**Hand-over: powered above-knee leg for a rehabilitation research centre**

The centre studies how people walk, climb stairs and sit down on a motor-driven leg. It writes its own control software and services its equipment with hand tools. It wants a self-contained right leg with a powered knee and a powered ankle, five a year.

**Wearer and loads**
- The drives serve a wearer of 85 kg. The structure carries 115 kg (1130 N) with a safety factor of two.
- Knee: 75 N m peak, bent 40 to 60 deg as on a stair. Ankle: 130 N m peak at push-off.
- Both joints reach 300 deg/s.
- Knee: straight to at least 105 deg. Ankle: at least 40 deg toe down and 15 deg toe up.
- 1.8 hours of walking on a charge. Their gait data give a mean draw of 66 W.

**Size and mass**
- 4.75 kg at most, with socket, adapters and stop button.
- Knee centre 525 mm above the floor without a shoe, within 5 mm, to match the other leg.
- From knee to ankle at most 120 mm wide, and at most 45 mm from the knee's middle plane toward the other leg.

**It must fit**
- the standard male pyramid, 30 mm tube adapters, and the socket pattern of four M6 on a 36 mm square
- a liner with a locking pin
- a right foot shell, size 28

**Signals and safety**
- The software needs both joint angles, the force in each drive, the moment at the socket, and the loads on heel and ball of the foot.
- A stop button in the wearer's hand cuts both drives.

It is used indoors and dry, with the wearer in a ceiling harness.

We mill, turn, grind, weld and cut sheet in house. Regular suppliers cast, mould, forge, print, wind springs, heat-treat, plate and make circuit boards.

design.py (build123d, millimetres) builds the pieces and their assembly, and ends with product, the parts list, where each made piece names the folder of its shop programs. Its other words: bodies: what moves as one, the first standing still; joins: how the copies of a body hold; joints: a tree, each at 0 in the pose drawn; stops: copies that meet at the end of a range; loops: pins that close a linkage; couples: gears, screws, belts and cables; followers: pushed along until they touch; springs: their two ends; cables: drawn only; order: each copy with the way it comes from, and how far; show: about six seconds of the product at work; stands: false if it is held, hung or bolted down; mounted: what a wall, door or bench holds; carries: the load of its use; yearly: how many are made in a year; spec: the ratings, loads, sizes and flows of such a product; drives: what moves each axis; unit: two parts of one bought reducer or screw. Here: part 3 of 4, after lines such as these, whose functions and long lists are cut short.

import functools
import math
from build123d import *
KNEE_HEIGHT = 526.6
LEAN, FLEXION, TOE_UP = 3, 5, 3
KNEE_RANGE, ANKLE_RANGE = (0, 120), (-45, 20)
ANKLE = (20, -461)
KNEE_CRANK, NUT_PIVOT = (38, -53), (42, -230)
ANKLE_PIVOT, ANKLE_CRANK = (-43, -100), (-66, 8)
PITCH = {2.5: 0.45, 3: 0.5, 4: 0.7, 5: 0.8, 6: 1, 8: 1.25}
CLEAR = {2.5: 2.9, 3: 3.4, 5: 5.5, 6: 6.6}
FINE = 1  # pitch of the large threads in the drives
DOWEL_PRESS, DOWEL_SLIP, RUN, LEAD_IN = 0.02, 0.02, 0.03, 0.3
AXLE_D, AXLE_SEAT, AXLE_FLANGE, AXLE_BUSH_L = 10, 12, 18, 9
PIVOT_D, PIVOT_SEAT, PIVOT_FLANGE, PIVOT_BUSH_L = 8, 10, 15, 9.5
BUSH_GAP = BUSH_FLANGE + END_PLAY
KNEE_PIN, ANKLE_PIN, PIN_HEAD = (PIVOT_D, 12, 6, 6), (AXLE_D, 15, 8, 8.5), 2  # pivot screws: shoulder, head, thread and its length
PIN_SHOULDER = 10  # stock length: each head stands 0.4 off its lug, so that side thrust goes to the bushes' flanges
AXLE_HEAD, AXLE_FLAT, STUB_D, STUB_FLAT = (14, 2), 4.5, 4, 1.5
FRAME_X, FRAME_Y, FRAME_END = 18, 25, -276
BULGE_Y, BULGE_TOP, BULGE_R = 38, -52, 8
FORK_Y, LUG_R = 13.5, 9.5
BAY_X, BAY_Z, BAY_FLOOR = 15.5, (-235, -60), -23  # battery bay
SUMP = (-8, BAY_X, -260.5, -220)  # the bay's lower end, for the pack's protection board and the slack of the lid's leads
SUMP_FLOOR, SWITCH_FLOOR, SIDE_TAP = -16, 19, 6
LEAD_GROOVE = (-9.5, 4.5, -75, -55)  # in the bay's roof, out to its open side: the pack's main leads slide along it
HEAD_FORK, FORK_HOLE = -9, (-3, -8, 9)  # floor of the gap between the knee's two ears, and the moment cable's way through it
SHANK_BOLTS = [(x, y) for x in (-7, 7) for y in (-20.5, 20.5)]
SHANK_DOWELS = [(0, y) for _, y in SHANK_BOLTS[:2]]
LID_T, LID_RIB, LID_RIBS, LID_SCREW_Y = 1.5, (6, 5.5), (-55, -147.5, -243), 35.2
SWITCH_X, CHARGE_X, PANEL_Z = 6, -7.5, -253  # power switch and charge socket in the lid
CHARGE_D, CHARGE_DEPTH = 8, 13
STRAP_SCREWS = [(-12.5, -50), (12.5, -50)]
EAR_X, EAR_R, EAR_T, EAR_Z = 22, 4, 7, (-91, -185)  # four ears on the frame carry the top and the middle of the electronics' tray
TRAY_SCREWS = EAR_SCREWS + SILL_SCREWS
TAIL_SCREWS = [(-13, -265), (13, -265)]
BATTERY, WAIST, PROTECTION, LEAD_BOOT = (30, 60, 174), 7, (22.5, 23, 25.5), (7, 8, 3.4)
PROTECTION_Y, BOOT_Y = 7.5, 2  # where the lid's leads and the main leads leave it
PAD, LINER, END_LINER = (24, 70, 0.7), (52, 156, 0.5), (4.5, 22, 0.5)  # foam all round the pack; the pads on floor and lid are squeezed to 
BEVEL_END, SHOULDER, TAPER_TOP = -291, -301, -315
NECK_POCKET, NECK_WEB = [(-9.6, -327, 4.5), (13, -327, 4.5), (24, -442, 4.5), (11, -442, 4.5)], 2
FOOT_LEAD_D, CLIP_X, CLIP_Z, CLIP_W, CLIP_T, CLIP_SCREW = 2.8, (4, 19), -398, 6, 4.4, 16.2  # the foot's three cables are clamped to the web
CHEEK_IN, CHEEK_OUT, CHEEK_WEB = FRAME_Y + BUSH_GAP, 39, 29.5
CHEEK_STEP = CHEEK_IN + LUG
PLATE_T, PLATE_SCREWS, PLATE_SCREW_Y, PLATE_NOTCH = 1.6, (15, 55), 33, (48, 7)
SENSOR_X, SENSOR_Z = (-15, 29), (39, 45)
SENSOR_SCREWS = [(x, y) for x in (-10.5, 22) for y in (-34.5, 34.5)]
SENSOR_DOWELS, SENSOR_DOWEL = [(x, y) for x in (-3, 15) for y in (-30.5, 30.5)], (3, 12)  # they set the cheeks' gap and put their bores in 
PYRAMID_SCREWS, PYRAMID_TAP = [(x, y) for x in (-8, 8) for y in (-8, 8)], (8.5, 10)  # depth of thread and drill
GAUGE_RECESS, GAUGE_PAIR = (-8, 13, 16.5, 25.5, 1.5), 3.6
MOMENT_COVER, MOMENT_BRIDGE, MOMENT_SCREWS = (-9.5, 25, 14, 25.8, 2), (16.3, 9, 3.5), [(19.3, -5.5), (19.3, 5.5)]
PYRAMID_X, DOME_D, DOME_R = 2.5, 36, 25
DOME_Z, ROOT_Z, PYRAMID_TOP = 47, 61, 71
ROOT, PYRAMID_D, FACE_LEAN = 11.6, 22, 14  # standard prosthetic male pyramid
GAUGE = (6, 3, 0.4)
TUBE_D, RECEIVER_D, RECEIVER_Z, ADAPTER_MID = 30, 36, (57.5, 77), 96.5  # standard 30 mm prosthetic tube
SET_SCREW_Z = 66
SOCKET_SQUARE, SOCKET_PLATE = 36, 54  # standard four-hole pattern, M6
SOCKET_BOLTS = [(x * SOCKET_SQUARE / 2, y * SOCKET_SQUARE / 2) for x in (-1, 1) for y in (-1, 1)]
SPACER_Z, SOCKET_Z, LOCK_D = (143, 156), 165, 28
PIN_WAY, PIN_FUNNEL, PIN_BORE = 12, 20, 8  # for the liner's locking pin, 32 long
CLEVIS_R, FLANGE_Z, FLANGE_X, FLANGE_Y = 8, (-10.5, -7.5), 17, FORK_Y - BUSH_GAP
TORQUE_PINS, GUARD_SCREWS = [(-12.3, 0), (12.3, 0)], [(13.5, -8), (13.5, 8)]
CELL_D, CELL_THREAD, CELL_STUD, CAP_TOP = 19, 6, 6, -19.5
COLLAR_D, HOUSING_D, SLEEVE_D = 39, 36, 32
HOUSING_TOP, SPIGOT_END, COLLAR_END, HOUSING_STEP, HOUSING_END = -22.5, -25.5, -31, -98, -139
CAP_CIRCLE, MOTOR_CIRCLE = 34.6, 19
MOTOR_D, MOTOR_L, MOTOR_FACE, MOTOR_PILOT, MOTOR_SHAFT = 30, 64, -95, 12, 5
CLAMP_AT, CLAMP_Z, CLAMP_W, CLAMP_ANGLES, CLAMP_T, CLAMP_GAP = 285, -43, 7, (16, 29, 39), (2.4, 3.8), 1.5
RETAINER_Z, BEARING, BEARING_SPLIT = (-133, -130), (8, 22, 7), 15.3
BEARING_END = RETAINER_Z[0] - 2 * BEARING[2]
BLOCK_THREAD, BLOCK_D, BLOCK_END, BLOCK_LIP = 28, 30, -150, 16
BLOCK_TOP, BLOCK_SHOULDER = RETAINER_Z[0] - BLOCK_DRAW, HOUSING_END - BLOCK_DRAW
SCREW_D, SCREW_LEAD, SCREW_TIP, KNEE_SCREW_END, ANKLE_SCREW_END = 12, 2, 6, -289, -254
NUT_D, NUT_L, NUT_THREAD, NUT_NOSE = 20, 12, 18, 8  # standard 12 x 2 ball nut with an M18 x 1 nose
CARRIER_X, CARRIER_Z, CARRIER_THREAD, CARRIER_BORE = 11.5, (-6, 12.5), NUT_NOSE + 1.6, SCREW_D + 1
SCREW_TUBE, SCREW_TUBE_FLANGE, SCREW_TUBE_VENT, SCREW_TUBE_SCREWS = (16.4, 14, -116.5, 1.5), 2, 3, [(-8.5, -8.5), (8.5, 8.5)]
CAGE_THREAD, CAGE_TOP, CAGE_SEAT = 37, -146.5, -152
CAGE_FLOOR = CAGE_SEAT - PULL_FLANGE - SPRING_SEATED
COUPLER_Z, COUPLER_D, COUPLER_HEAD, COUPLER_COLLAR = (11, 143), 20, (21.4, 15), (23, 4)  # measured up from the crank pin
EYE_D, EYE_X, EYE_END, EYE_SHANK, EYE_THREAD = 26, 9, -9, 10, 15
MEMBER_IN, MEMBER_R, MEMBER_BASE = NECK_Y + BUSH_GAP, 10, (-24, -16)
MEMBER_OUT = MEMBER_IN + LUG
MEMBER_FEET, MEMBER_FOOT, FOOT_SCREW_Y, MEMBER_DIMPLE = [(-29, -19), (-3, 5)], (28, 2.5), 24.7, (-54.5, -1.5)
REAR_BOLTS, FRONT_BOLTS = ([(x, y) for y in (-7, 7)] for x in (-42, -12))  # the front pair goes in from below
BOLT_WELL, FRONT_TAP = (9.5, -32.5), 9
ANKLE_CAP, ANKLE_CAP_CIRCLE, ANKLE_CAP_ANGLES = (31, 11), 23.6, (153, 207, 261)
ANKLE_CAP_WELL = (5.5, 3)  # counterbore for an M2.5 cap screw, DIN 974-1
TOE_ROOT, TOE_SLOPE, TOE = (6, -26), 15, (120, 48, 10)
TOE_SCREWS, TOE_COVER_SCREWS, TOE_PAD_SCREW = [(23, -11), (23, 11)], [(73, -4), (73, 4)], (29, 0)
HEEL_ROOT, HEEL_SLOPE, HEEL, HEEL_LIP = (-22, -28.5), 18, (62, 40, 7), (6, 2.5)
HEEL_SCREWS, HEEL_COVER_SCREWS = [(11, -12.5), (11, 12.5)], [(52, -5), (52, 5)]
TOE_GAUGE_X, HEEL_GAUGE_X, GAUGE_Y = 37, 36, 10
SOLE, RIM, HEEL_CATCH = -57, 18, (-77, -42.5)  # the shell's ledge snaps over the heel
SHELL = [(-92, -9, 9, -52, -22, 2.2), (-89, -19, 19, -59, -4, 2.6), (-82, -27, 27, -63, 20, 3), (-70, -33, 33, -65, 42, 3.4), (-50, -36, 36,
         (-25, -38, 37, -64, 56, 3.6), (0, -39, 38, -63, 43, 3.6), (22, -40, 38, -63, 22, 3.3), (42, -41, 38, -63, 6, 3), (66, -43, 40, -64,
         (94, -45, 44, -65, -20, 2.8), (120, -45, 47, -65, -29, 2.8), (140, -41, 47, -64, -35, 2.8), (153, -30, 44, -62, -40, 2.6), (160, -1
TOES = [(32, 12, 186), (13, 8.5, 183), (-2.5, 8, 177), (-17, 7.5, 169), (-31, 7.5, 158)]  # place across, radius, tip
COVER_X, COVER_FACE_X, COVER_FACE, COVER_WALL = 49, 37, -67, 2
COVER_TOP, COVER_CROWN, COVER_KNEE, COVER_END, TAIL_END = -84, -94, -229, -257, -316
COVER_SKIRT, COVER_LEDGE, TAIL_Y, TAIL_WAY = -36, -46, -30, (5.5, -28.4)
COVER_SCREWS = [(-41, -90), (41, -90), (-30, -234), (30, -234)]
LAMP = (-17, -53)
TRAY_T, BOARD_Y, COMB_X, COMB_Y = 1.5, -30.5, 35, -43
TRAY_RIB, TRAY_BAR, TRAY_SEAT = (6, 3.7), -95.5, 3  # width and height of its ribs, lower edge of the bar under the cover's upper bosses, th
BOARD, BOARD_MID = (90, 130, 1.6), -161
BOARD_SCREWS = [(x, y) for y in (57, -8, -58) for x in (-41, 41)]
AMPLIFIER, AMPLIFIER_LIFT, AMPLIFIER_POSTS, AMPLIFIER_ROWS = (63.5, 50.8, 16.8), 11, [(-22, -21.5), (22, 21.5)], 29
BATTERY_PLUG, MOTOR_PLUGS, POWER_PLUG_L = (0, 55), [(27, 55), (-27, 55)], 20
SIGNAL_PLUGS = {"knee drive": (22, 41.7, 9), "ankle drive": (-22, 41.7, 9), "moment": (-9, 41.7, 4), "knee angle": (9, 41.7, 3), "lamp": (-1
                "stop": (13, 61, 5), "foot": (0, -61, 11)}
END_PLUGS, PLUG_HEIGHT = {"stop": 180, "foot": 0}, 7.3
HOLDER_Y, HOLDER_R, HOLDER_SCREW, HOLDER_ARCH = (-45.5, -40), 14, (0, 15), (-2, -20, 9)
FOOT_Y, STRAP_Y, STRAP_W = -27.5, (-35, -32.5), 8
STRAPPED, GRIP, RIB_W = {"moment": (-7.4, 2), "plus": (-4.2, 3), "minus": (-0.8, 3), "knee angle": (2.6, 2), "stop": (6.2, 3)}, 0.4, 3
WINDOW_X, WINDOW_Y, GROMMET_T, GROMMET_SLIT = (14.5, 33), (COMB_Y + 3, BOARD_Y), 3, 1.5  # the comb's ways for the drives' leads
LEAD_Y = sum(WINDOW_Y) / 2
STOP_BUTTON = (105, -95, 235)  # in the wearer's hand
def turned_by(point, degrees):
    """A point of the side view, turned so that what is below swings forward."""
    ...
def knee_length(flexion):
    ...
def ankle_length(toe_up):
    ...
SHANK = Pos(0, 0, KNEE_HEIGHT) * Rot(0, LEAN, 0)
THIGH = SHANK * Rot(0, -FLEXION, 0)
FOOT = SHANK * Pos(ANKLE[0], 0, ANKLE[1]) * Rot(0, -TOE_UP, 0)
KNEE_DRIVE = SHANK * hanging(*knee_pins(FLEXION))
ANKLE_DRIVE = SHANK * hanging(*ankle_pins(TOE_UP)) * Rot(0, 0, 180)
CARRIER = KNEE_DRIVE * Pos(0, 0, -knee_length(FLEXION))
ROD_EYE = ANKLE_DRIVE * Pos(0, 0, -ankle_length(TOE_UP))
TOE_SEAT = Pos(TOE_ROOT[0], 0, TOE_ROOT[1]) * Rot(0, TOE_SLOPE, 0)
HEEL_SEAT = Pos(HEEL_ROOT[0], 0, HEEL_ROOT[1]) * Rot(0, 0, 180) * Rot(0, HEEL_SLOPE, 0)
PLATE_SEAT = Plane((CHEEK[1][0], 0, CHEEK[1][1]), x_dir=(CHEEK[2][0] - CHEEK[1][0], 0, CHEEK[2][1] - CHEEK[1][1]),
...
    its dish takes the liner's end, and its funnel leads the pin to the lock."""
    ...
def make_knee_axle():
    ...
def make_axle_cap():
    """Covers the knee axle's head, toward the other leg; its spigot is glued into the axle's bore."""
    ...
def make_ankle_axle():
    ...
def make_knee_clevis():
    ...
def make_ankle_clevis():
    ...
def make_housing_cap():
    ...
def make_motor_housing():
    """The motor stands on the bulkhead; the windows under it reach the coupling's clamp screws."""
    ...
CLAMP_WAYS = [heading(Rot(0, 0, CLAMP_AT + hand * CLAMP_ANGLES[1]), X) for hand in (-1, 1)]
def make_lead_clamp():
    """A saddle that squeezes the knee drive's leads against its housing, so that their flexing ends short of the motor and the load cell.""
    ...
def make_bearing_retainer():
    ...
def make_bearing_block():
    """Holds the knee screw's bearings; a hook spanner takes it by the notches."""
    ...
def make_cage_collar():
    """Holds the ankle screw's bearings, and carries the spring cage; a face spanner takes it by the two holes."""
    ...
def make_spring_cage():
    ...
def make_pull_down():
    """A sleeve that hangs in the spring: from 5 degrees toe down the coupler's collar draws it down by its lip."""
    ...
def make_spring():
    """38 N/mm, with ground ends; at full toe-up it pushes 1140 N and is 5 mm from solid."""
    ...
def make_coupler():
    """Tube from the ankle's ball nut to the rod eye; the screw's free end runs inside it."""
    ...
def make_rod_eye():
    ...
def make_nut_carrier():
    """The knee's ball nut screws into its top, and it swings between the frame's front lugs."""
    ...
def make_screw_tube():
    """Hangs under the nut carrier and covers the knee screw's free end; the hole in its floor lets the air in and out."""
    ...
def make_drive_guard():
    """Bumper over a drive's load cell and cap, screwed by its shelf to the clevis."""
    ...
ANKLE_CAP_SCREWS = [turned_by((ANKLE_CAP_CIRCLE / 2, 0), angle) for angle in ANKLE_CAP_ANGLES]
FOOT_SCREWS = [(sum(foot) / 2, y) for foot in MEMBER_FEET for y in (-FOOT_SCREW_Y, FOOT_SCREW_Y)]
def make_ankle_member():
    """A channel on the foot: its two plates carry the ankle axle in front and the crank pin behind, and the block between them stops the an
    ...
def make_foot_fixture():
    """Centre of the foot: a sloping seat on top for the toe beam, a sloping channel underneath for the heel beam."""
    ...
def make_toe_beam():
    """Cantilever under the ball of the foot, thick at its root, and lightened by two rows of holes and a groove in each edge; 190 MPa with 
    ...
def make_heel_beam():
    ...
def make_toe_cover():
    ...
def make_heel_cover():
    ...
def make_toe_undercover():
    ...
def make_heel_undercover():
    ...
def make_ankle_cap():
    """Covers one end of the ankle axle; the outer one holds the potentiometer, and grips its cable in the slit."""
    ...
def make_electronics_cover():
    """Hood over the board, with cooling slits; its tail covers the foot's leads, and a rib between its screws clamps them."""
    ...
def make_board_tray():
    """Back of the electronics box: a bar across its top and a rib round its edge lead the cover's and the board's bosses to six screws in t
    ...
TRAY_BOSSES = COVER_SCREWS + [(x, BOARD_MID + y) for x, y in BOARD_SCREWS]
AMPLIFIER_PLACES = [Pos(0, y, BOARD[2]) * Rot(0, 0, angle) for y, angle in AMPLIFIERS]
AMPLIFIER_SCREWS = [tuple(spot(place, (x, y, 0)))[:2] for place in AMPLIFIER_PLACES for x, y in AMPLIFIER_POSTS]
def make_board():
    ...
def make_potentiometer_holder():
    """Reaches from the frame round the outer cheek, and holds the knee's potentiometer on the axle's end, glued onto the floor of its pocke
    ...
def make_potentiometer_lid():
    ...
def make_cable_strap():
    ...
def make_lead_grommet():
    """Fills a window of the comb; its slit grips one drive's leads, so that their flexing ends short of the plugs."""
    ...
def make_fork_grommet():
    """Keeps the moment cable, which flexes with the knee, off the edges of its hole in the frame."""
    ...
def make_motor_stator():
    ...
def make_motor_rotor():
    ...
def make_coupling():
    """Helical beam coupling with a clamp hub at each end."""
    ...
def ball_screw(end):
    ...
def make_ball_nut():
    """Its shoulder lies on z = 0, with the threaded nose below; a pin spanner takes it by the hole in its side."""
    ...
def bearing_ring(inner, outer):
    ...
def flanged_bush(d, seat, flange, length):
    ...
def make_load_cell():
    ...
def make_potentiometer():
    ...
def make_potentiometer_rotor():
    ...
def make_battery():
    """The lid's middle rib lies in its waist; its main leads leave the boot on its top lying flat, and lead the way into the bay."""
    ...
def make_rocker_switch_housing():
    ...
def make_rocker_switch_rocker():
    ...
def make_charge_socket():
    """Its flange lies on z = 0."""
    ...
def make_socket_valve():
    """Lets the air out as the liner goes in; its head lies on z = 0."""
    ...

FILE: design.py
def make_amplifier():
    """Plug-in servo amplifier: a heat plate and card on two posts, with a pin header along each end."""
    with BuildPart() as part:
        length, width, height = AMPLIFIER
        upright(rectangle(-length / 2, length / 2, -width / 2, width / 2, 2), AMPLIFIER_LIFT, AMPLIFIER_LIFT + 1.6)
        upright(rectangle(-length / 2 + 4, length / 2 - 4, -width / 2 + 3, width / 2 - 3), AMPLIFIER_LIFT + 1.6, AMPLIFIER_LIFT + height - 5)
        upright(rectangle(-length / 2, length / 2, -width / 2, width / 2, 2), AMPLIFIER_LIFT + height - 5, AMPLIFIER_LIFT + height)
        for x, half_w, half_l in ((AMPLIFIER_ROWS, 2.5, 14), (-AMPLIFIER_ROWS, 1.25, 20)):
            upright(rectangle(x - half_w, x + half_w, -half_l, half_l), AMPLIFIER_LIFT - 2.4, AMPLIFIER_LIFT)
        for x, y in AMPLIFIER_POSTS:
            post((x, y, 0), Z, 5, AMPLIFIER_LIFT)
            bore((x, y, 0), Z, 2.5, 6)
    return part.part


def connector(width, length, height):
    """A keyed socket on the board with its plug in it; its stepped end lies toward -y."""
    with BuildPart() as part:
        lengthwise([(-length / 2, 0), (length / 2, 0), (length / 2, height), (-length / 6, height), (-length / 6, height - 0.6), (-length / 2, height - 0.6)], -width / 2, width / 2)
        chamfer(part.edges().filter_by(Axis.Y).group_by(Axis.Z)[-1].sort_by(Axis.X)[0], 0.5)
    return part.part


def signal_connector(name):
    width = 1.25 * SIGNAL_PLUGS[name][2] + 3.25
    return connector(width, 6, 4.3) if name in END_PLUGS else connector(width, 4.3, PLUG_HEIGHT)


def make_gauge():
    with BuildPart() as part:
        Box(*GAUGE, align=STANDING)
    return part.part


def make_lamp():
    with BuildPart() as part:
        turn(([(5, 8.6, 1.6), (5, 1), (5.8, 1), (5.8, 0)], []))
        Box(3, 0.5, 4, align=HUNG)
    return part.part


def make_stop_button():
    with BuildPart() as part:
        turn(([(20, 70, 2), (20, 14), (8, 0)], []))
    return part.part


def make_stop_knob():
    with BuildPart() as part:
        turn(([(13, 76, 2), (13, 70)], []))
    return part.part


def set_screw_seats():
    """Where the tips of the adapter's eight set screws bear on the two pyramids, each with z out of the face."""
    reach = ROOT / 2 + (SET_SCREW_Z - ROOT_Z) * math.tan(math.radians(FACE_LEAN))
    lower = [Rot(0, 0, angle) * Pos(reach, 0, SET_SCREW_Z) * Rot(0, 90 + FACE_LEAN, 0) for angle in range(0, 360, 90)]
    return lower + [UPSIDE_DOWN * seat for seat in lower]


UPSIDE_DOWN = Pos(0, 0, 2 * ADAPTER_MID) * Rot(180, 0, 0)

def make_tube_adapter():
    """A 30 mm tube with a pyramid receiver at each end."""
    with BuildPart() as part:
        low, high = RECEIVER_Z
        half = [(RECEIVER_D, low, 1), (RECEIVER_D, high - 3), (TUBE_D, high)]
        turn(([(d, 2 * ADAPTER_MID - z, *c) for d, z, *c in half] + half[::-1], [(TUBE_D - 4, 2 * ADAPTER_MID - low), (TUBE_D - 4, low)]))
        with Locations((0, 0, DOME_CENTRE), (0, 0, 2 * ADAPTER_MID - DOME_CENTRE)):
            Sphere(DOME_R, mode=CUT)
        for seat in set_screw_seats():
            bore(seat.position, heading(seat, Z), 8, 15)
    return part.part


def make_socket_pyramid():
    """Four-hole male adapter, drawn the right way up."""
    with BuildPart() as part:
        top = 2 * ADAPTER_MID - SPACER_Z[0]
        dome_and_pyramid(top)
        upright(rectangle(-SOCKET_PLATE / 2, SOCKET_PLATE / 2, -SOCKET_PLATE / 2, SOCKET_PLATE / 2, 9), top, top + 5.5)
        with Locations((0, 0, top + 5.5)), GridLocations(SOCKET_SQUARE, SOCKET_SQUARE, 2, 2):
            CounterSinkHole(CLEAR[6] / 2, 13.5 / 2, counter_sink_angle=90)
    return part.part


def make_socket_plate():
    """Lies under the socket; the barrel of the liner's pin lock hangs between the spacers, with its release button toward the other leg."""
    with BuildPart() as part:
        post((0, 0, SPACER_Z[0] + 0.5), Z, LOCK_D, SPACER_Z[1] - SPACER_Z[0])
        upright(rectangle(-SOCKET_PLATE / 2, SOCKET_PLATE / 2, -SOCKET_PLATE / 2, SOCKET_PLATE / 2, 10), SPACER_Z[1], SOCKET_Z)
        post((0, 0, sum(SPACER_Z) / 2), Y, 5, SOCKET_PLATE / 2)
        post((0, SOCKET_PLATE / 2, sum(SPACER_Z) / 2), Y, 10, 5)
        bore((0, 0, SOCKET_Z), -Z, PIN_BORE, SOCKET_Z - SPACER_Z[0] - 2, PIN_WAY)
        with Locations((0, 0, SOCKET_Z)), GridLocations(SOCKET_SQUARE, SOCKET_SQUARE, 2, 2):
            Hole(CLEAR[6] / 2)
    return part.part


def shell_section(x, y0, y1, z0, z1, fullness):
    """A rounded section of the foot, widest a little above the sole."""
    middle, points = z0 + min(26, 0.42 * (z1 - z0)), []
    for k in range(24):
        c, s = math.cos(k * math.pi / 12), math.sin(k * math.pi / 12)
        power = 2 / (fullness if s > 0 else fullness + 0.8)
        points.append((x, (y0 + y1) / 2 + (y1 - y0) / 2 * math.copysign(round(abs(c), 9) ** power, c), middle + (z1 - middle if s > 0 else z0 - middle) * round(abs(s), 9) ** power))
    return Face(Wire(Edge.make_spline([Vector(p) for p in points], periodic=True, parameters=list(range(25)))))


def make_foot_shell():
    """Soft cosmetic shell, cut away at the heel for the ankle's crank."""
    with BuildPart() as part:
        loft([shell_section(*row) for row in SHELL])
        for y, r, tip in TOES:
            with BuildSketch(Plane((tip, y, SOLE - 5.5 + r))):
                with BuildLine():
                    ThreePointArc((0, 0), (-0.3 * r, 0.71 * r), (-r, r))
                    Polyline((-r, r), (-45, 0.8 * r), (-45, 0), (0, 0))
                make_face()
            revolve(axis=Axis((0, y, SOLE - 5.5 + r), X))
        across([(-100, -16), (-80, -8, 4), (-58, RIM, 4), (40, RIM), (40, 80), (-100, 80)], -50, 50, CUT)
        upright(both_sides([(-83, 22, 10), (-66, 28.5, 20), (-18, 33.5, 20), (27, 33.5, 14)]), -20, 40, CUT)
        with BuildPart(mode=CUT):
            across([(-83, SOLE), (-66, SOLE), (-38, SOLE + 10), (45, SOLE + 10), (95, SOLE), (123, SOLE), (126, -47.5), (85, -33), (71, -24), (15, -7.5), (HEEL_CATCH[0], -7.5),
                    HEEL_CATCH, (-83, HEEL_CATCH[1])], -30, 30)
            upright(both_sides([(-83, 20.5, 10), (-60, 26, 20), (-40, 29, 20), (30, 29, 20), (45, 24.2, 20), (127, 24.2, 14)]), SOLE, 0, KEEP)
    return part.part


# ---- standard parts
KEY = {2.5: 2, 3: 2.5, 4: 3, 5: 4, 6: 5}


def hex_socket(top, across_flats, depth):
    with BuildSketch(Plane.XY.offset(top)) as sketch:
        RegularPolygon(across_flats / 2, 6, major_radius=False)
    extrude(sketch.sketch, -depth, mode=CUT)


def shank(d, length):
    return [(d, 0), (d, -length, 0.12 * d)]


@functools.cache
def cap_screw(d, length):
    with BuildPart() as part:
        head = {2.5: 4.5, 3: 5.5, 5: 8.5, 6: 10}[d]
        turn(([(head, d, 0.08 * d), (head, 0), *shank(d, length)], []))
        hex_socket(d, KEY[d], 0.55 * d)
    return part.part


@functools.cache
def button_screw(d, length):
    with BuildPart() as part:
        head, height, key = {2.5: (4.7, 1.4, 1.5), 3: (5.7, 1.65, 2)}[d]
        turn(([(0.45 * head, height), (0.9 * head, 0.42 * height), (head, 0.15 * height), (head, 0), *shank(d, length)], []))
        hex_socket(height, key, 0.6 * height)
    return part.part


@functools.cache
def countersunk_screw(d, length):
    with BuildPart() as part:
        turn(([(2.24 * d, 0), (d, -0.62 * d), shank(d, length)[1]], []))
        hex_socket(0, KEY[d] - 1, 0.45 * d)
    return part.part


@functools.cache
def set_screw(d, length):
    with BuildPart() as part:
        turn((shank(d, length), []))
        hex_socket(0, d / 2, 0.39 * length)
    return part.part


def dowel(d, length):
    with BuildPart() as part:
        turn(([(d, length, 0.1 * d), (d, 0, 0.1 * d)], []))
    return part.part


def pivot_screw(shoulder, head, d, length):
    """Low-head shoulder screw; the end of its shoulder lies on z = 0."""
    with BuildPart() as part:
        top = PIN_SHOULDER + PIN_HEAD
        turn(([(head, top, 0.5), (head, PIN_SHOULDER), (shoulder - RUN, PIN_SHOULDER), (shoulder - RUN, 0), *shank(d, length)], []))
        hex_socket(top, shoulder / 2, 3.5)
    return part.part


def hex_nut(d, across_flats, height):
    with BuildPart() as part:
        with BuildSketch():
            RegularPolygon(across_flats / 2, 6, major_radius=False)
            Circle(d / 2, mode=CUT)
        extrude(amount=height)
    return part.part


def insert(d, length):
    with BuildPart() as part:
        Cylinder((d + 1) / 2, length, align=HUNG)
        Hole(d / 2)
    return part.part


# ---- places
def at(place, point, out=Z, x=None):
    """A place on a body, with its z pointing out of the work."""
    return place * Plane(point, x_dir=x, z_dir=out).location


DRIVES, HANDS = (KNEE_DRIVE, ANKLE_DRIVE), (-1, 1)
ON_TOE, ON_HEEL, ON_PYRAMID = FOOT * TOE_SEAT, FOOT * HEEL_SEAT, THIGH * Pos(PYRAMID_X, 0, 0)
FLIP = Rot(180, 0, 0)
# the four drive pivots: the body with the lugs, the pivot, and the lugs' inner face
KNEE_PIVOTS, ANKLE_PIVOTS = [(THIGH, KNEE_CRANK, CHEEK_IN), (SHANK, NUT_PIVOT, FORK_Y)], [(SHANK, ANKLE_PIVOT, FORK_Y), (FOOT, ANKLE_CRANK, MEMBER_IN)]
BEARINGS = [drive * Pos(0, 0, BEARING_END + k * BEARING[2]) for drive in DRIVES for k in (0, 1)]
# each pair under the moment sensor is a V about the pyramid's axis, so that the socket's moment adds up and the wearer's weight cancels
GAUGES = [*[ON_PYRAMID * Pos(leg * GAUGE_PAIR, hand * sum(GAUGE_RECESS[2:4]) / 2, SENSOR_Z[0] + GAUGE_RECESS[4]) * Rot(0, 0, 45 * leg * hand) * FLIP for hand in HANDS for leg in HANDS],
          *[ON_TOE * Pos(TOE_GAUGE_X, hand * GAUGE_Y, z) * side for z, side in ((TOE_TOP, Rot()), (0, FLIP)) for hand in HANDS],
          *[ON_HEEL * Pos(HEEL_GAUGE_X + 3, hand * GAUGE_Y, z) * side for z, side in ((0, Rot()), (-HEEL[2], FLIP)) for hand in HANDS]]
LINERS = [at(SHANK, (hand * BAY_X, BAY_FLOOR + 2 + LINER[0] / 2, sum(BAY_Z) / 2), X * -hand, Y) for hand in HANDS]
ANKLE_POT_Y = ANKLE_AXLE[0][-1][1]
ANKLE_CAP_TURNS = (0, ANKLE_CAP_ANGLES[0] + ANKLE_CAP_ANGLES[-1])  # one cap fits both sides
SWITCH, CHARGE = (at(SHANK, (x, PANEL_Y, PANEL_Z), Y, X) for x in (SWITCH_X, CHARGE_X))


def plug_place(name):
    return ON_BOARD * Pos(*SIGNAL_PLUGS[name][:2], BOARD[2]) * Rot(0, 0, END_PLUGS.get(name, 0))


if __name__ == "__main__":
    joint_bush, pivot_bush = flanged_bush(AXLE_D, AXLE_SEAT, AXLE_FLANGE, AXLE_BUSH_L), flanged_bush(PIVOT_D, PIVOT_SEAT, PIVOT_FLANGE, PIVOT_BUSH_L)
    knee_pin, ankle_pin, gauge, bumper = pivot_screw(*KNEE_PIN), pivot_screw(*ANKLE_PIN), make_gauge(), make_knee_bumper()
    housing, cap, retainer, guard = make_motor_housing(), make_housing_cap(), make_bearing_retainer(), make_drive_guard()
    stator, rotor, coupling, load_cell, nut = make_motor_stator(), make_motor_rotor(), make_coupling(), make_load_cell(), make_ball_nut()
    inner_ring, outer_ring, lock_nut = bearing_ring(BEARING[0], BEARING_SPLIT - 0.1), bearing_ring(BEARING_SPLIT + 0.1, BEARING[1]), hex_nut(BEARING[0], 13, 4)
    pot, pot_rotor, ankle_cap, spacer = make_potentiometer(), make_potentiometer_rotor(), make_ankle_cap(), make_socket_spacer()
    pad, liner, end_liner, grommet, amplifier = make_battery_pad(), make_battery_liner(), make_end_liner(), make_lead_grommet(), make_amplifier()
    assembly = Compound(children=[
        ON_PYRAMID * make_socket(),  # Socket-1
        ON_PYRAMID * make_socket_anchor(),  # Socket anchor-1
        ON_PYRAMID * VALVE_SEAT * make_socket_valve(),  # Socket valve-1
        ON_PYRAMID * make_socket_plate(),  # Socket plate-1
        *[ON_PYRAMID * Pos(x, y) * spacer for x, y in SOCKET_BOLTS],  # Socket spacer
        ON_PYRAMID * UPSIDE_DOWN * make_socket_pyramid(),  # Socket pyramid-1
        *[at(ON_PYRAMID, (x, y, SPACER_Z[0] - 5.5), -Z) * countersunk_screw(6, 40) for x, y in SOCKET_BOLTS],  # Socket screw
        ON_PYRAMID * make_tube_adapter(),  # Tube adapter-1
        *[ON_PYRAMID * seat * Pos(0, 0, 12) * set_screw(8, 12) for seat in set_screw_seats()],  # Alignment screw
        ON_PYRAMID * make_pyramid(),  # Pyramid-1
        *[at(ON_PYRAMID, (x, y, SENSOR_Z[0]), -Z) * cap_screw(6, 16) for x, y in PYRAMID_SCREWS],  # Pyramid screw
        THIGH * make_moment_sensor(),  # Moment sensor-1
        *[at(THIGH, (x, y, SENSOR_Z[1])) * cap_screw(5, 12) for x, y in SENSOR_SCREWS],  # Sensor screw
        *[THIGH * Pos(x, y, SENSOR_Z[1] - SENSOR_DOWEL[1]) * dowel(*SENSOR_DOWEL) for x, y in SENSOR_DOWELS],  # Sensor dowel
        *[place * gauge for place in GAUGES],  # Strain gauge
        THIGH * make_moment_cover(),  # Moment cover-1
        *[at(THIGH, (x, y, SENSOR_Z[0] - MOMENT_BRIDGE[2]), -Z) * button_screw(2.5, 8) for x, y in MOMENT_SCREWS],  # Moment cover screw
        THIGH * make_outer_cheek(),  # Outer cheek-1
        THIGH * make_inner_cheek(),  # Inner cheek-1
        THIGH * PLATE_SEAT * make_front_plate(),  # Front plate-1
        *[at(THIGH * PLATE_SEAT, (along, hand * PLATE_SCREW_Y, PLATE_T)) * button_screw(3, 8) for along in PLATE_SCREWS for hand in HANDS],  # Plate screw
        at(THIGH, (0, 0, 0), Y, -X) * make_knee_axle(),  # Knee axle-1
        at(THIGH, (0, CHEEK_STEP + AXLE_HEAD[1], 0), Y) * make_axle_cap(),  # Axle cap-1
        *[at(THIGH, (-AXLE_FLAT - 10, y, 0), -X) * set_screw(4, 10) for y in KNEE_FLATS],  # Knee set screw
        Pos(*STOP_BUTTON) * Pos(0, 0, KNEE_HEIGHT) * make_stop_button(),  # Stop button-1
        Pos(*STOP_BUTTON) * Pos(0, 0, KNEE_HEIGHT) * make_stop_knob(),  # Stop knob-1
        SHANK * make_frame(),  # Frame-1
        SHANK * Pos(*FORK_HOLE[:2], HEAD_FORK - GROMMET_T) * make_fork_grommet(),  # Fork grommet-1
        *[at(SHANK, (KNEE_CRANK[0], hand * FRAME_Y, KNEE_CRANK[1]), Y * -hand, X) * bumper for hand in HANDS],  # Knee bumper
        *[at(SHANK, (0, hand * FRAME_Y, 0), Y * hand) * joint_bush for hand in HANDS],  # Joint bush
        *[at(FOOT, (0, hand * MEMBER_IN, 0), Y * -hand) * joint_bush for hand in HANDS],  # Joint bush
        *[at(body, (x, hand * y, z), Y * -hand) * joint_bush for body, (x, z), y in ANKLE_PIVOTS for hand in HANDS],  # Joint bush
        *[at(body, (x, hand * y, z), Y * -hand) * pivot_bush for body, (x, z), y in KNEE_PIVOTS for hand in HANDS],  # Pivot bush
        *[at(body, (x, hand * (y - BUSH_GAP), z), Y * hand) * knee_pin for body, (x, z), y in KNEE_PIVOTS for hand in HANDS],  # Knee pivot screw
        *[at(body, (x, hand * (y - BUSH_GAP), z), Y * hand) * ankle_pin for body, (x, z), y in ANKLE_PIVOTS for hand in HANDS],  # Ankle pivot screw
        *[place * liner for place in LINERS],  # Battery liner
        *[at(SHANK, (LEAD_GROOVE[1] + END_LINER[0] / 2, y, z), way, X) * end_liner for y, z, way in ((PROTECTION_Y - PROTECTION[1] / 2, SUMP[2], Z), (SWITCH_FLOOR, BAY_Z[1], -Z))],  # End liner
        SHANK * make_battery(),  # Battery-1
        *[at(SHANK, (0, y, (a + b) / 2), way, X) * pad for y, way in ((BULGE_Y, -Y), (BAY_FLOOR, Y)) for a, b in zip(LID_RIBS, LID_RIBS[1:])],  # Battery pad
        SHANK * make_battery_lid(),  # Battery lid-1
        SWITCH * make_rocker_switch_housing(),  # Power switch-1
        SWITCH * make_rocker_switch_rocker(),  # Switch rocker-1
        CHARGE * make_charge_socket(),  # Charge socket-1
        CHARGE * Pos(0, 0, -LID_T - 2) * Rot(0, 0, 30) * hex_nut(CHARGE_D, 10, 2),  # Charge nut-1
        *[at(SHANK, (hand * FRAME_X, LID_SCREW_Y, z), X * hand) * button_screw(2.5, 8) for hand in HANDS for z in LID_RIBS],  # Lid screw
        SHANK * make_shank_extension(),  # Shank extension-1
        SHANK * make_foot_cable_clip(),  # Foot cable clip-1
        at(SHANK, (CLIP_SCREW, -NECK_WEB - CLIP_T, CLIP_Z), -Y) * button_screw(2.5, 8),  # Clip screw-1
        *[SHANK * Pos(x, y, FRAME_END - 5) * dowel(4, 12) for x, y in SHANK_DOWELS],  # Shank dowel
        *[at(SHANK, (x, y, SHOULDER), -Z) * cap_screw(5, 35) for x, y in SHANK_BOLTS],  # Shank bolt
        at(SHANK, (ANKLE[0], 0, ANKLE[1]), Y, X) * make_ankle_axle(),  # Ankle axle-1
        at(SHANK, (ANKLE[0] + AXLE_FLAT + 5, 0, ANKLE[1]), X) * set_screw(4, 5),  # Ankle set screw-1
        at(SHANK, (0, HOLDER_Y[0], 0), Y, X) * pot,  # Potentiometer-1
        at(FOOT, (0, ANKLE_POT_Y, 0), Y, X) * pot,  # Potentiometer-2
        at(THIGH, (0, HOLDER_Y[0], 0), Y, -X) * pot_rotor,  # Potentiometer rotor-1
        at(SHANK, (ANKLE[0], ANKLE_POT_Y, ANKLE[1]), Y, X) * pot_rotor,  # Potentiometer rotor-2
        SHANK * make_potentiometer_holder(),  # Potentiometer holder-1
        at(SHANK, (HOLDER_SCREW[0], HOLDER_Y[0], HOLDER_SCREW[1]), -Y) * insert(2.5, 4),  # Holder insert-1
        SHANK * make_potentiometer_lid(),  # Potentiometer lid-1
        at(SHANK, (HOLDER_SCREW[0], HOLDER_Y[0] - 2, HOLDER_SCREW[1]), -Y) * button_screw(2.5, 6),  # Holder screw-1
        SHANK * make_cable_strap(),  # Cable strap-1
        *[at(SHANK, (x, STRAP_Y[0], z), -Y) * button_screw(3, 14) for x, z in STRAP_SCREWS],  # Strap screw
        SHANK * make_board_tray(),  # Board tray-1
        *[at(SHANK, (x, -FRAME_Y - TRAY_SEAT, z), -Y) * button_screw(3, 8) for x, z in TRAY_SCREWS],  # Tray screw
        *[at(SHANK, (x, BOARD_Y, z), -Y) * insert(3, 4) for x, z in TRAY_BOSSES],  # Tray insert
        *[at(SHANK, (hand * sum(WINDOW_X) / 2, LEAD_Y, COVER_TOP - GROMMET_T), Z, X * hand) * grommet for hand in HANDS],  # Lead grommet
        ON_BOARD * make_board(),  # Board-1
        *[at(ON_BOARD, (x, y, BOARD[2])) * button_screw(3, 6) for x, y in BOARD_SCREWS],  # Board screw
        *[ON_BOARD * place * amplifier for place in AMPLIFIER_PLACES],  # Amplifier
        *[at(ON_BOARD, (x, y, 0), -Z) * button_screw(2.5, 6) for x, y in AMPLIFIER_SCREWS],  # Amplifier screw
        ON_BOARD * Pos(*BATTERY_PLUG, BOARD[2]) * Rot(0, 0, 180) * connector(10.2, POWER_PLUG_L, 5.2),  # Battery connector-1
        *[ON_BOARD * Pos(x, y, BOARD[2]) * Rot(0, 0, 180) * connector(15.6, POWER_PLUG_L, 5.2) for x, y in MOTOR_PLUGS],  # Motor connector
        *[plug_place(name) * signal_connector(name) for name in ("knee drive", "ankle drive")],  # Drive connector
        plug_place("moment") * signal_connector("moment"),  # Moment connector-1
        plug_place("knee angle") * signal_connector("knee angle"),  # Angle connector-1
        plug_place("stop") * signal_connector("stop"),  # Stop connector-1
        plug_place("lamp") * signal_connector("lamp"),  # Lamp connector-1
        plug_place("foot") * signal_connector("foot"),  # Foot connector-1
        SHANK * make_electronics_cover(),  # Electronics cover-1
        SHANK * Pos(*LAMP, COVER_CROWN - COVER_WALL - 1) * make_lamp(),  # Status lamp-1
        *[at(SHANK, (x, BOARD_Y - 2, z), -Y) * button_screw(3, 6) for x, z in COVER_SCREWS],  # Cover screw
        *[at(SHANK, (x, TAIL_Y + 1.5, z), -Y) * button_screw(3, 8) for x, z in TAIL_SCREWS],  # Tail screw
        KNEE_DRIVE * make_knee_clevis(),  # Knee clevis-1
        ANKLE_DRIVE * make_ankle_clevis(),  # Ankle clevis-1
        *[drive * Pos(x, y, FLANGE_Z[1] - 16) * dowel(3, 16) for drive in DRIVES for x, y in TORQUE_PINS],  # Torque pin
        *[drive * load_cell for drive in DRIVES],  # Load cell
        *[drive * cap for drive in DRIVES],  # Housing cap
        *[at(drive, (x, y, CAP_TOP)) * cap_screw(2.5, 8) for drive in DRIVES for x, y in ring(CAP_CIRCLE, 6)],  # Cap screw
        *[drive * housing for drive in DRIVES],  # Motor housing
        *[drive * stator for drive in DRIVES],  # Motor stator
        *[drive * rotor for drive in DRIVES],  # Motor rotor
        *[at(drive, (x, y, HOUSING_STEP), -Z) * cap_screw(3, 6) for drive in DRIVES for x, y in ring(MOTOR_CIRCLE, 4, 45)],  # Motor screw
        *[drive * coupling for drive in DRIVES],  # Coupling
        *[drive * Pos(0, 0, RETAINER_Z[0]) * lock_nut for drive in DRIVES],  # Lock nut
        *[drive * retainer for drive in DRIVES],  # Bearing retainer
        *[place * inner_ring for place in BEARINGS],  # Bearing inner ring
        *[place * outer_ring for place in BEARINGS],  # Bearing outer ring
        *[drive * guard for drive in DRIVES],  # Drive guard
        *[at(drive, (x, y, FLANGE_Z[1] + 3)) * cap_screw(2.5, 6) for drive in DRIVES for x, y in GUARD_SCREWS],  # Guard screw
        KNEE_DRIVE * make_lead_clamp(),  # Lead clamp-1
        *[at(KNEE_DRIVE, way * (HOUSING_D / 2 + CLAMP_T[0]) + Z * CLAMP_Z, way) * button_screw(2.5, 5) for way in CLAMP_WAYS],  # Lead clamp screw
        KNEE_DRIVE * make_bearing_block(),  # Bearing block-1
        KNEE_DRIVE * ball_screw(KNEE_SCREW_END),  # Knee ball screw-1
        CARRIER * Pos(0, 0, CARRIER_Z[1]) * nut,  # Knee ball nut-1
        CARRIER * make_nut_carrier(),  # Nut carrier-1
        CARRIER * make_screw_tube(),  # Screw tube-1
        *[at(CARRIER, (x, y, CARRIER_Z[0] - SCREW_TUBE_FLANGE), -Z) * button_screw(2.5, 6) for x, y in SCREW_TUBE_SCREWS],  # Tube screw
        ANKLE_DRIVE * make_cage_collar(),  # Cage collar-1
        ANKLE_DRIVE * ball_screw(ANKLE_SCREW_END),  # Ankle ball screw-1
        ROD_EYE * Pos(0, 0, COUPLER_Z[1]) * nut,  # Ankle ball nut-1
        ROD_EYE * make_coupler(),  # Coupler-1
        ROD_EYE * make_rod_eye(),  # Rod eye-1
        ANKLE_DRIVE * Pos(0, 0, -SPRING_PRESSED) * make_pull_down(),  # Pull-down-1
        ANKLE_DRIVE * Pos(0, 0, CAGE_FLOOR) * make_spring(),  # Spring-1
        ANKLE_DRIVE * make_spring_cage(),  # Spring cage-1
        FOOT * make_ankle_member(),  # Ankle member-1
        *[at(FOOT, (x, y, MEMBER_BASE[1])) * cap_screw(5, 16) for x, y in REAR_BOLTS],  # Member bolt
        *[at(FOOT, (x, y, BOLT_WELL[1]), -Z) * cap_screw(5, 16) for x, y in FRONT_BOLTS],  # Member bolt
        *[at(FOOT, (x, y, MEMBER_BASE[0] + MEMBER_FOOT[1])) * cap_screw(3, 8) for x, y in FOOT_SCREWS],  # Member screw
        *[at(FOOT, (0, hand * MEMBER_OUT, 0), Y * hand, heading(Rot(0, -angle, 0), X)) * ankle_cap for hand, angle in zip(HANDS, ANKLE_CAP_TURNS)],  # Ankle cap
        *[at(FOOT, (x, hand * (MEMBER_OUT + ANKLE_CAP[1] - ANKLE_CAP_WELL[1]), z), Y * hand) * cap_screw(2.5, 12) for hand in HANDS for x, z in ANKLE_CAP_SCREWS],  # Ankle cap screw
        FOOT * make_foot_fixture(),  # Foot fixture-1
        ON_TOE * make_toe_beam(),  # Toe beam-1
        ON_HEEL * make_heel_beam(),  # Heel beam-1
        *[at(ON_TOE, (x, y, TOE_TOP)) * countersunk_screw(6, 25) for x, y in TOE_SCREWS],  # Toe screw
        *[at(ON_HEEL, (x, y, -HEEL[2]), -Z) * countersunk_screw(5, 14) for x, y in HEEL_SCREWS],  # Heel screw
        ON_TOE * Pos(0, 0, TOE[2]) * make_toe_cover(),  # Toe cover-1
        ON_HEEL * make_heel_cover(),  # Heel cover-1
        ON_TOE * FLIP * make_toe_undercover(),  # Toe undercover-1
        ON_HEEL * Pos(0, 0, -HEEL[2]) * FLIP * make_heel_undercover(),  # Heel undercover-1
        *[at(ON_TOE, (x, y, TOE[2] + z + 2)) * button_screw(2.5, 6) for x, y, z in TOE_COVER_SEATS],  # Gauge cover screw
        *[at(ON_HEEL, (x, y, 2)) * button_screw(2.5, 6) for x, y in HEEL_COVER_SCREWS],  # Gauge cover screw

        FOOT * make_foot_shell(),  # Foot shell-1
    ])


# ---- product
def copies(name, first, last=None):
    """copies("Pin", 3) is Pin-1 to Pin-3; copies("Pin", 3, 4) is Pin-3 and Pin-4."""
    return [f"{name}-{k}" for k in (range(first, last + 1) if last else range(1, first + 1))]


def of_drive(n, name, each=1):
    return copies(name, (n - 1) * each + 1, n * each)


def thread(male, d, pitch, start, end):
    return {"male": male, "d": d, "pitch": pitch, "from": list(start), "to": list(end)}


def on_axis(male, d, z0, z1, pitch=FINE):
    return thread(male, d, pitch, (0, 0, z0), (0, 0, z1))


def made(name, material, finish, *threads):
    entry = {"folder": name.lower().replace(" ", "_").replace("-", "_"), "material": material, "finish": finish}
    return {name: {**entry, "threads": list(threads)} if threads else entry}


def unit(name, material, finish, grams, *threads):
    entry = {"bought": name, "material": material, "finish": finish, "grams": grams}
    return {**entry, "threads": list(threads)} if threads else entry


def put(names, way=None, travel=None, place=SHANK):
    step = {"put": [names] if isinstance(names, str) else names}
    return {**step, "from": list(heading(place, way)), "travel": travel} if way else step


def put_by(names, place, *moves):
    return {"put": [names] if isinstance(names, str) else names, "path": [list(heading(place, move)) for move in moves]}


def hinge(name, on, moves, place, point, axis, **more):
    return {"name": name, "type": "hinge", "on": on, "moves": moves, "at": list(spot(place, point)), "axis": list(heading(place, axis)), **more}


def slide(name, on, moves, drive, **more):
    return {"name": name, "type": "slide", "on": on, "moves": moves, "at": list(spot(drive, (0, 0, BLOCK_END))), "axis": list(heading(drive, -Z)), **more}


def drive_body(n):
    return [*of_drive(n, "Torque pin", 2), *of_drive(n, "Cap screw", 6), *of_drive(n, "Motor screw", 4), *of_drive(n, "Bearing outer ring", 2), *of_drive(n, "Guard screw", 2),
            *[f"{name}-{n}" for name in ("Load cell", "Housing cap", "Motor housing", "Motor stator", "Bearing retainer", "Drive guard")]]


def screw_body(n):
    return [f"Motor rotor-{n}", f"Coupling-{n}", f"Lock nut-{n}", *of_drive(n, "Bearing inner ring", 2)]


def drive_steps(n, joint, block):
    """A drive from its bearings to its guard."""
    drive, name = DRIVES[n - 1], joint.lower()
    return [{"group": f"{name} spindle", "steps": [
                put(block), *[put([f"Bearing outer ring-{k}", f"Bearing inner ring-{k}"], Z, 20, drive) for k in (2 * n - 1, 2 * n)],
                put([f"{joint} ball screw-1", f"{joint} ball nut-1"], -Z, 50, drive), put(f"Lock nut-{n}", Z, 25, drive), put(f"Bearing retainer-{n}", Z, 25, drive),
                put(f"Coupling-{n}", Z, 15, drive)]},
            put(f"Motor housing-{n}"), put([f"Motor stator-{n}", f"Motor rotor-{n}"], Z, 95, drive), put(of_drive(n, "Motor screw", 4), -Z, 55, drive),
            put(f"@{name} spindle", -Z, 45, drive), put(f"Housing cap-{n}", Z, 10, drive), put(of_drive(n, "Cap screw", 6), Z, 15, drive), put(f"Load cell-{n}", Z, 15, drive),
            put(f"{joint} clevis-1", Z, 15, drive), put(of_drive(n, "Torque pin", 2), Z, 35, drive), put(f"Drive guard-{n}", X, 30, drive),
            put(of_drive(n, "Guard screw", 2), Z, 25, drive)]


def pivot_steps(joint):
    return [put(f"{joint} pivot screw-{k + 1}", Y * hand, 30 + 5 * hand) for k, hand in enumerate(2 * HANDS)]


def inner_bushes(name, first, out):
    """Two bushes that are pressed in from between their lugs."""
    return [put_by(f"{name}-{first + k}", SHANK, Y * (-hand * 10.5), out * 40) for k, hand in enumerate(HANDS)]


PLACES = {"thigh": THIGH, "shank": SHANK, "foot": FOOT, "knee drive": KNEE_DRIVE, "ankle drive": ANKLE_DRIVE}


def cable(d, colour, *stops):
    """A cable through stops (body, x, y, z); where a stop gives no direction, it follows its neighbours."""
    points = [spot(PLACES[stop[0]], stop[1:4]) for stop in stops]
    through = []
    for k, stop in enumerate(stops):
        ways = [(b - a).normalized() for a, b in zip(points[max(k - 1, 0):k + 1], points[max(k, 1):k + 2]) if a != b]
        way = heading(PLACES[stop[0]], stop[4]) if len(stop) > 4 else sum(ways, Vector()).normalized()
        through.append([stop[0], list(points[k]), list(way)])
    return {"d": d, "finish": f"{colour} plastic", "through": through}


PLUG_Y = BOARD_Y - BOARD[2] - 2.3
POWER_MOUTH = BOARD_MID + BATTERY_PLUG[1] + POWER_PLUG_L / 2


def plugged(name, shift=0):
    """A cable's stops in a signal connector: straight into its mouth, or in a bend down into its top."""
    x, y, _ = SIGNAL_PLUGS[name]
    if name in END_PLUGS:
        return [("shank", x + shift, PLUG_Y, BOARD_MID + y + math.copysign(3, y), -Z)]
    top = BOARD_Y - BOARD[2] - PLUG_HEIGHT
    return [("shank", x + shift, top - 7, BOARD_MID + y + 7, -Z), ("shank", x + shift, top, BOARD_MID + y, Y)]


def motor_plug(n, phase):
    return [("shank", MOTOR_PLUGS[n][0] + 3.5 * phase, PLUG_Y, POWER_MOUTH, -Z)]


def gripped(lane):
    return [("shank", lane, LEAD_Y, z, -Z) for z in (COVER_TOP + 2, COVER_TOP - GROMMET_T - 1)]


KNEE_LOOP, LOOP_R, LOOP_PITCH = (34.3, -23.5, -146), (12.4, 14.6), 2.1  # the knee leads' loop behind the tray: its centre, and the radii of phases and signal cables


def knee_lead(d, colour, start, rank, lane, end):
    """Under the clamp on the knee drive, round a loop of seven diameters' radius that rolls as the drive rises 112 mm in flexion, and up inside the frame's ear into the box."""
    (x, y, z), (signal, layer) = KNEE_LOOP, divmod(rank, 3)
    r, y = LOOP_R[signal], y + LOOP_PITCH * layer
    inside, angle = y + EAR_T - 0.4, CLAMP_AT + 0.39 * CLAMP_ANGLES[0] * (rank - 2)
    clamped, clear = turned_by((HOUSING_D / 2 + CLAMP_GAP / 2, 0), angle), turned_by((HOUSING_D / 2 + 3, 0), (angle + CLAMP_AT) / 2)
    arch, over = (inside - LEAD_Y) / 2, [("knee drive", *clear, height, -Z) for height in (HOUSING_TOP, COLLAR_END) if start[2] > CAP_TOP]
    return cable(d, colour, ("knee drive", *start, -Y), ("knee drive", start[0], -13.5 - 3 * signal * (not over), start[2], -Y), *over,
                 *[("knee drive", *clamped, CLAMP_Z + dz, -Z) for dz in (CLAMP_W / 2, -CLAMP_W / 2)], ("shank", x + r, y, z, -Z), ("shank", x, y, z - r, -X), ("shank", x - r, y, z, Z),
                 *[("shank", x - r, inside, height, Z) for height in (EAR_Z[0] - 12, COVER_TOP + 2)],
                 ("shank", max((x - r + lane) / 2, x - r), inside - arch, COVER_TOP + 2 + arch, -Y), *gripped(lane), *end)


def ankle_lead(d, colour, start, rank, lane, end):
    """From the ankle drive up through the fork, over the lug and down into the box."""
    x, y, z = start
    rise = -10 + 2.4 * rank
    return cable(d, colour, ("ankle drive", x, y, z, Y), ("ankle drive", x, HOUSING_D / 2, z, Y), ("ankle drive", x - 6, 23, z, -X), ("shank", -22, -15 + rank, -118),
                 ("shank", -20.5, rise, -106, Z), ("shank", -20.5, rise, -72, Z), ("shank", min((lane - 22) / 2, -20.5), -20, -61 + 1.5 * rank, -Y), *gripped(lane), *end)


def foot_lead(rank, *stops):
    """From the box under the rib of the cover's tail and down the extension's pocket to the clip, then with slack over the ankle."""
    lane, x, squeezed = 3 * rank, CLIP_X[0] + 1 + (rank + 1.5) * FOOT_LEAD_D, (FOOT_LEAD_D - GRIP) / 2
    return cable(FOOT_LEAD_D, "black", *plugged("foot", lane), ("shank", lane, -26.7, COVER_END + 3, -Z), ("shank", lane, -FRAME_Y - squeezed, TAIL_SCREWS[0][1], -Z),
                 ("shank", lane, -26.7, SHOULDER, -Z), ("shank", lane + 2, -11, -342), ("shank", lane + 6, -5.5, -368),
                 *[("shank", x, -NECK_WEB - squeezed, CLIP_Z + dz, -Z) for dz in (CLIP_W / 2, -CLIP_W / 2)], *stops)


def lid_lead(colour, start, lane):
    """From the lid in a loop through the niche over the switch, long enough to lay the lid aside, to the pack's protection board."""
    x, _, z = start
    return cable(1.4, colour, ("shank", *start, -Y), ("shank", x, 15.5, z, -Y), ("shank", x, 11, z + 4.5, Z), ("shank", x, 15.5, -244.5, Y), ("shank", x, 24, -244.5, Y),
                 ("shank", (x + lane) / 2, 28.5, -241, Vector(lane - x, 0, 7).normalized()), ("shank", lane, 24, -237.5, -Y), ("shank", lane, PROTECTION_Y, -237.5, -Y))


def lamp_lead(hand, colour):
    """A service loop under the cover's crown lets the lamp be plugged in with the cover 80 mm off."""
    x, y = LAMP[0] + 1.2 * hand, LAMP[1]
    return cable(1, colour, ("shank", x, y, COVER_CROWN - 7, -Z), ("shank", x + 8, y - 7, -116 + hand, X), ("shank", 22, y - 7, -116 + hand, X), ("shank", 29 - hand, y - 5, -109, Z),
                 ("shank", 22, y - 3, -102 - hand, -X), ("shank", 0, y - 2, -104 - hand, -X), plugged("lamp", 0.6 * hand)[-1])


def strapped(name):
    lane, d = STRAPPED[name]
    return [("shank", lane, FOOT_Y - (d - GRIP) / 2, STRAP_SCREWS[0][1] + dz, -Z) for dz in (RIB_W / 2, -RIB_W / 2)]


def battery_lead(name, colour, pole):
    """Along the groove in the bay's roof, up through the frame's head, and down under the strap into the box."""
    lane, d = STRAPPED[name]
    return cable(d, colour, ("shank", lane, BOOT_Y, PACK_TOP + LEAD_BOOT[2] / 2, -Y), ("shank", lane, -11, -46, Z), ("shank", lane, -11, -31, Z), ("shank", lane, -20.5, -21.5, -Y),
                 ("shank", lane, -30, -31, -Z), *strapped(name), ("shank", (lane + pole) / 2, -36, -70), ("shank", pole, PLUG_Y, POWER_MOUTH, -Z))


PHASES = [(-1, "red"), (0, "black"), (1, "white")]
ALUMINIUM, NYLON, BLACK, BRIGHT = "aluminium 7075-T6", "PA12", "black anodised", "aluminium"
MOTOR = "brushless motor 30 x 64, four poles, 36 V 200 W, 21.5 mNm/A, Hall sensors"
SCREW_BEARING = "angular contact ball bearing 708, 8 x 22 x 7, matched for light preload"
POTENTIOMETER = "hollow-shaft potentiometer 10k linear, 13 x 13 x 4"
ROCKER = "rectangular rocker switch 15 x 10.5, cut-out 13.5 x 8.5, 1-pole, 3 A"
BUSH = "mild steel strip with sintered bronze and PTFE lining"
PENDANT = "hand-held stop button, normally closed, 30 V 1 A"
KNEE_SCREW, ANKLE_SCREW = (f"ball screw and nut 12 x 2, thread {BEARING_END - end} long, 3.5 kN, end machined" for end in (KNEE_SCREW_END, ANKLE_SCREW_END))
JOURNAL = on_axis(True, BEARING[0], RETAINER_Z[0] + 7, RETAINER_Z[0] - 1)
NOSE = on_axis(True, NUT_THREAD, 0, -NUT_NOSE)
BLOCK_END_THREAD = on_axis(True, BLOCK_THREAD, BLOCK_TOP, BLOCK_SHOULDER + 2)
STANDARD = {"Socket screw": "ISO10642 M6x40", "Moment cover screw": "ISO7380 M2.5x8", "Lead clamp screw": "ISO7380 M2.5x5",
            "Alignment screw": "ISO4026 M8x12", "Sensor screw": "ISO4762 M5x12", "Sensor dowel": "ISO2338 3x12", "Plate screw": "ISO7380 M3x8", "Clip screw": "ISO7380 M2.5x8",
            "Knee set screw": "ISO4026 M4x10", "Ankle set screw": "ISO4026 M4x5", "Lid screw": "ISO7380 M2.5x8", "Shank dowel": "ISO2338 4x12", "Shank bolt": "ISO4762 M5x35",
            "Holder insert": "INSERT M2.5x4", "Holder screw": "ISO7380 M2.5x6", "Strap screw": "ISO7380 M3x14", "Tray screw": "ISO7380 M3x8", "Tray insert": "INSERT M3x4",
            "Board screw": "ISO7380 M3x6", "Amplifier screw": "ISO7380 M2.5x6", "Cover screw": "ISO7380 M3x6", "Tail screw": "ISO7380 M3x8", "Torque pin": "ISO2338 3x16",
            "Cap screw": "ISO4762 M2.5x8", "Motor screw": "ISO4762 M3x6", "Lock nut": "ISO4035 M8x1", "Guard screw": "ISO4762 M2.5x6", "Member bolt": "ISO4762 M5x16",
            "Ankle cap screw": "ISO4762 M2.5x12", "Member screw": "ISO4762 M3x8", "Heel screw": "ISO10642 M5x14", "Gauge cover screw": "ISO7380 M2.5x6",
            "Tube screw": "ISO7380 M2.5x6"}
CONNECTORS = ["Battery connector-1", *copies("Motor connector", 2), *copies("Drive connector", 2), "Moment connector-1", "Angle connector-1", "Stop connector-1", "Lamp connector-1",
              "Foot connector-1"]
STROKE = [knee_length(angle) - knee_length(FLEXION) for angle in KNEE_RANGE], [ankle_length(angle) - ankle_length(TOE_UP) for angle in ANKLE_RANGE]

product = {
    "name": "Powered knee and ankle prosthesis",
    "yearly": 5,
    "pieces": {
        **{k: v for name in ("Frame", "Battery lid", "Shank extension", "Outer cheek", "Inner cheek", "Front plate", "Knee clevis", "Ankle clevis", "Housing cap", "Bearing retainer")
           for k, v in made(name, ALUMINIUM, BLACK).items()},
        **{k: v for name in ("Moment sensor", "Ankle member", "Foot fixture", "Toe beam", "Heel beam", "Socket spacer", "Socket anchor", "Pull-down") for k, v in made(name, ALUMINIUM, BRIGHT).items()},
        **{k: v for name in ("Socket", "Electronics cover", "Board tray", "Drive guard", "Potentiometer holder", "Potentiometer lid", "Cable strap", "Ankle cap", "Toe cover", "Heel cover",
                             "Toe undercover", "Heel undercover", "Foot cable clip", "Moment cover", "Lead clamp", "Axle cap", "Screw tube") for k, v in made(name, NYLON, "black plastic").items()},
        **made("Motor housing", ALUMINIUM, BLACK, on_axis(False, BLOCK_THREAD, HOUSING_END, RETAINER_Z[1] - 1.8)),
        **made("Bearing block", ALUMINIUM, BLACK, BLOCK_END_THREAD),
        **made("Cage collar", ALUMINIUM, BRIGHT, BLOCK_END_THREAD, on_axis(True, CAGE_THREAD, CAGE_SEAT, CAGE_TOP - 2)),
        **made("Spring cage", ALUMINIUM, BLACK, on_axis(False, CAGE_THREAD, CAGE_TOP, CAGE_SEAT - 0.5)),
        **made("Coupler", ALUMINIUM, BLACK, on_axis(False, NUT_THREAD, COUPLER_Z[1], NUT_THREAD_END), on_axis(False, EYE_THREAD, COUPLER_Z[0], COUPLER_Z[0] + EYE_SHANK + 2)),
        **made("Rod eye", ALUMINIUM, BLACK, on_axis(True, EYE_THREAD, COUPLER_Z[0] + EYE_SHANK, COUPLER_Z[0] + 2)),
        **made("Nut carrier", ALUMINIUM, BRIGHT, on_axis(False, NUT_THREAD, CARRIER_Z[1], CARRIER_Z[1] - CARRIER_THREAD)),
        **made("Pyramid", "stainless steel 420", "stainless steel"),
        **made("Knee axle", "stainless steel 420", "stainless steel"),
        **made("Ankle axle", "stainless steel 420", "stainless steel"),
        **made("Spring", "spring steel", "zinc steel"),  # oil-tempered silicon-chrome wire, shot-peened and preset, its ends ground
        **{k: v for name in ("Battery pad", "Battery liner", "End liner") for k, v in made(name, "foam", "dark grey foam").items()},
        **made("Lead grommet", "rubber EPDM", "black rubber"),
        **made("Fork grommet", "rubber EPDM", "black rubber"),
        **made("Knee bumper", "rubber NBR", "black rubber"),
        **made("Board", "FR4", "green"),
        **{name: {"bought": size, **({} if "INSERT" in size else {"finish": "stainless steel"})} for name, size in STANDARD.items()},
        "Pyramid screw": {"bought": "ISO4762 M6x16", "finish": "blackened steel"},  # class 12.9
        "Toe screw": {"bought": "ISO10642 M6x25", "finish": "blackened steel"},  # class 10.9, tightened to 8 kN against 2.9 kN at toe-off
        "Joint bush": unit(f"flanged composite bush {AXLE_D} x {AXLE_SEAT} x {AXLE_BUSH_L}, flange {AXLE_FLANGE}", BUSH, "tin-plated steel", 3.4),
        "Pivot bush": unit(f"flanged composite bush {PIVOT_D} x {PIVOT_SEAT} x {PIVOT_BUSH_L}, flange {PIVOT_FLANGE}", BUSH, "tin-plated steel", 2.8),
        **{f"{joint} pivot screw": unit(f"low-head shoulder screw {shoulder} x {PIN_SHOULDER}, M{d} cut to {length}, hardened 416", "stainless steel", "stainless steel", grams, on_axis(True, d, 0, -length, PITCH[d]))
           for joint, (shoulder, _, d, length), grams in (("Knee", KNEE_PIN, 7), ("Ankle", ANKLE_PIN, 12))},
        "Motor stator": unit(MOTOR, "steel", "grey steel", 245, *[thread(False, 3, PITCH[3], (x, y, MOTOR_FACE), (x, y, MOTOR_FACE + 4.5)) for x, y in ring(MOTOR_CIRCLE, 4, 45)]),
        "Motor rotor": unit(MOTOR, "steel", "bright steel", 55),
        "Coupling": unit("helical beam coupling 19 x 22, bores 5 and 6, clamp hubs, 1 N m", "aluminium", "aluminium", 14),
        "Bearing inner ring": unit(SCREW_BEARING, "bearing steel", "bright steel", 4),
        "Bearing outer ring": unit(SCREW_BEARING, "bearing steel", "bright steel", 8),
        "Knee ball screw": unit(KNEE_SCREW, "bearing steel", "bright steel", 125, JOURNAL),
        "Knee ball nut": unit(KNEE_SCREW, "bearing steel", "bright steel", 22, NOSE),
        "Ankle ball screw": unit(ANKLE_SCREW, "bearing steel", "bright steel", 98, JOURNAL),
        "Ankle ball nut": unit(ANKLE_SCREW, "bearing steel", "bright steel", 22, NOSE),
        "Load cell": unit("tension and compression load cell 4.5 kN, 10 V, 20 mV/V, M6 studs", "stainless steel", "stainless steel", 20,
                          *[on_axis(True, CELL_THREAD, z, z + way * CELL_STUD, PITCH[CELL_THREAD]) for z, way in ((FLANGE_Z[0], 1), (CAP_TOP, -1))]),
        "Potentiometer": unit(POTENTIOMETER, "plastic", "black plastic", 1),
        "Potentiometer rotor": unit(POTENTIOMETER, "plastic", "white plastic", 0.3),
        "Strain gauge": unit("semiconductor strain gauge 1 kohm on its backing", "polyimide", "#b8742c plastic", 0.02),
        "Battery": unit("lithium polymer battery pack 8S, 29.6 V 4 Ah 40 A, with protection and balancing board (switch input, charge port) and thermistor", "plastic", "blue plastic", 620),
        "Power switch": unit(ROCKER, "PA66", "black plastic", 1.4),
        "Switch rocker": unit(ROCKER, "PA66", "black plastic", 0.5),
        "Charge socket": unit("DC panel socket 5.5 x 2.1, M8x0.75, 48 V 2 A", "brass", "nickel", 3, on_axis(True, CHARGE_D, 0, -8, 0.75)),
        "Charge nut": unit("thin panel nut M8x0.75, hexagon 10, 2 thick", "brass", "nickel", 0.6, on_axis(False, CHARGE_D, 0, 2, 0.75)),
        "Amplifier": unit("plug-in brushless servo amplifier 16 to 80 V, 12 A, 20 A peak, PWM input", "aluminium", "aluminium", 95,
                          *[thread(False, 2.5, PITCH[2.5], (x, y, 0), (x, y, 6)) for x, y in AMPLIFIER_POSTS]),
        "Battery connector": unit("XT30 right-angle socket with its plug, 2 poles, 30 A peak", "PA6", "yellow plastic", 3),
        "Motor connector": unit("MR30 right-angle socket with its plug, 3 poles, 30 A peak", "PA6", "yellow plastic", 4),
        **{f"{name} connector": unit(f"JST GH socket with its plug, {ways} ways, 1 A", "PA6", "white plastic", 0.1 * ways)
           for name, ways in (("Drive", 9), ("Moment", 4), ("Angle", 3), ("Stop", 5), ("Lamp", 2), ("Foot", 11))},
        "Status lamp": unit("LED 5 mm, blue, 20 mA", "plastic", "#4a78ff plastic", 0.3),
        "Stop button": unit(PENDANT, "plastic", "light grey plastic", 25),
        "Stop knob": unit(PENDANT, "plastic", "red plastic", 1),
        "Tube adapter": unit("prosthetic double adapter, 30 mm tube, 78 long", "titanium", "#b9a56e metal", 98,
                             *[thread(False, 8, PITCH[8], spot(seat, (0, 0, 6)), spot(seat, (0, 0, 11.5))) for seat in set_screw_seats()]),
        "Socket valve": unit("prosthetic one-way expulsion valve, 10 mm stem", "aluminium", "aluminium", 3),
        "Socket pyramid": unit("prosthetic four-hole pyramid adapter", "titanium", "#b9b08e metal", 75),
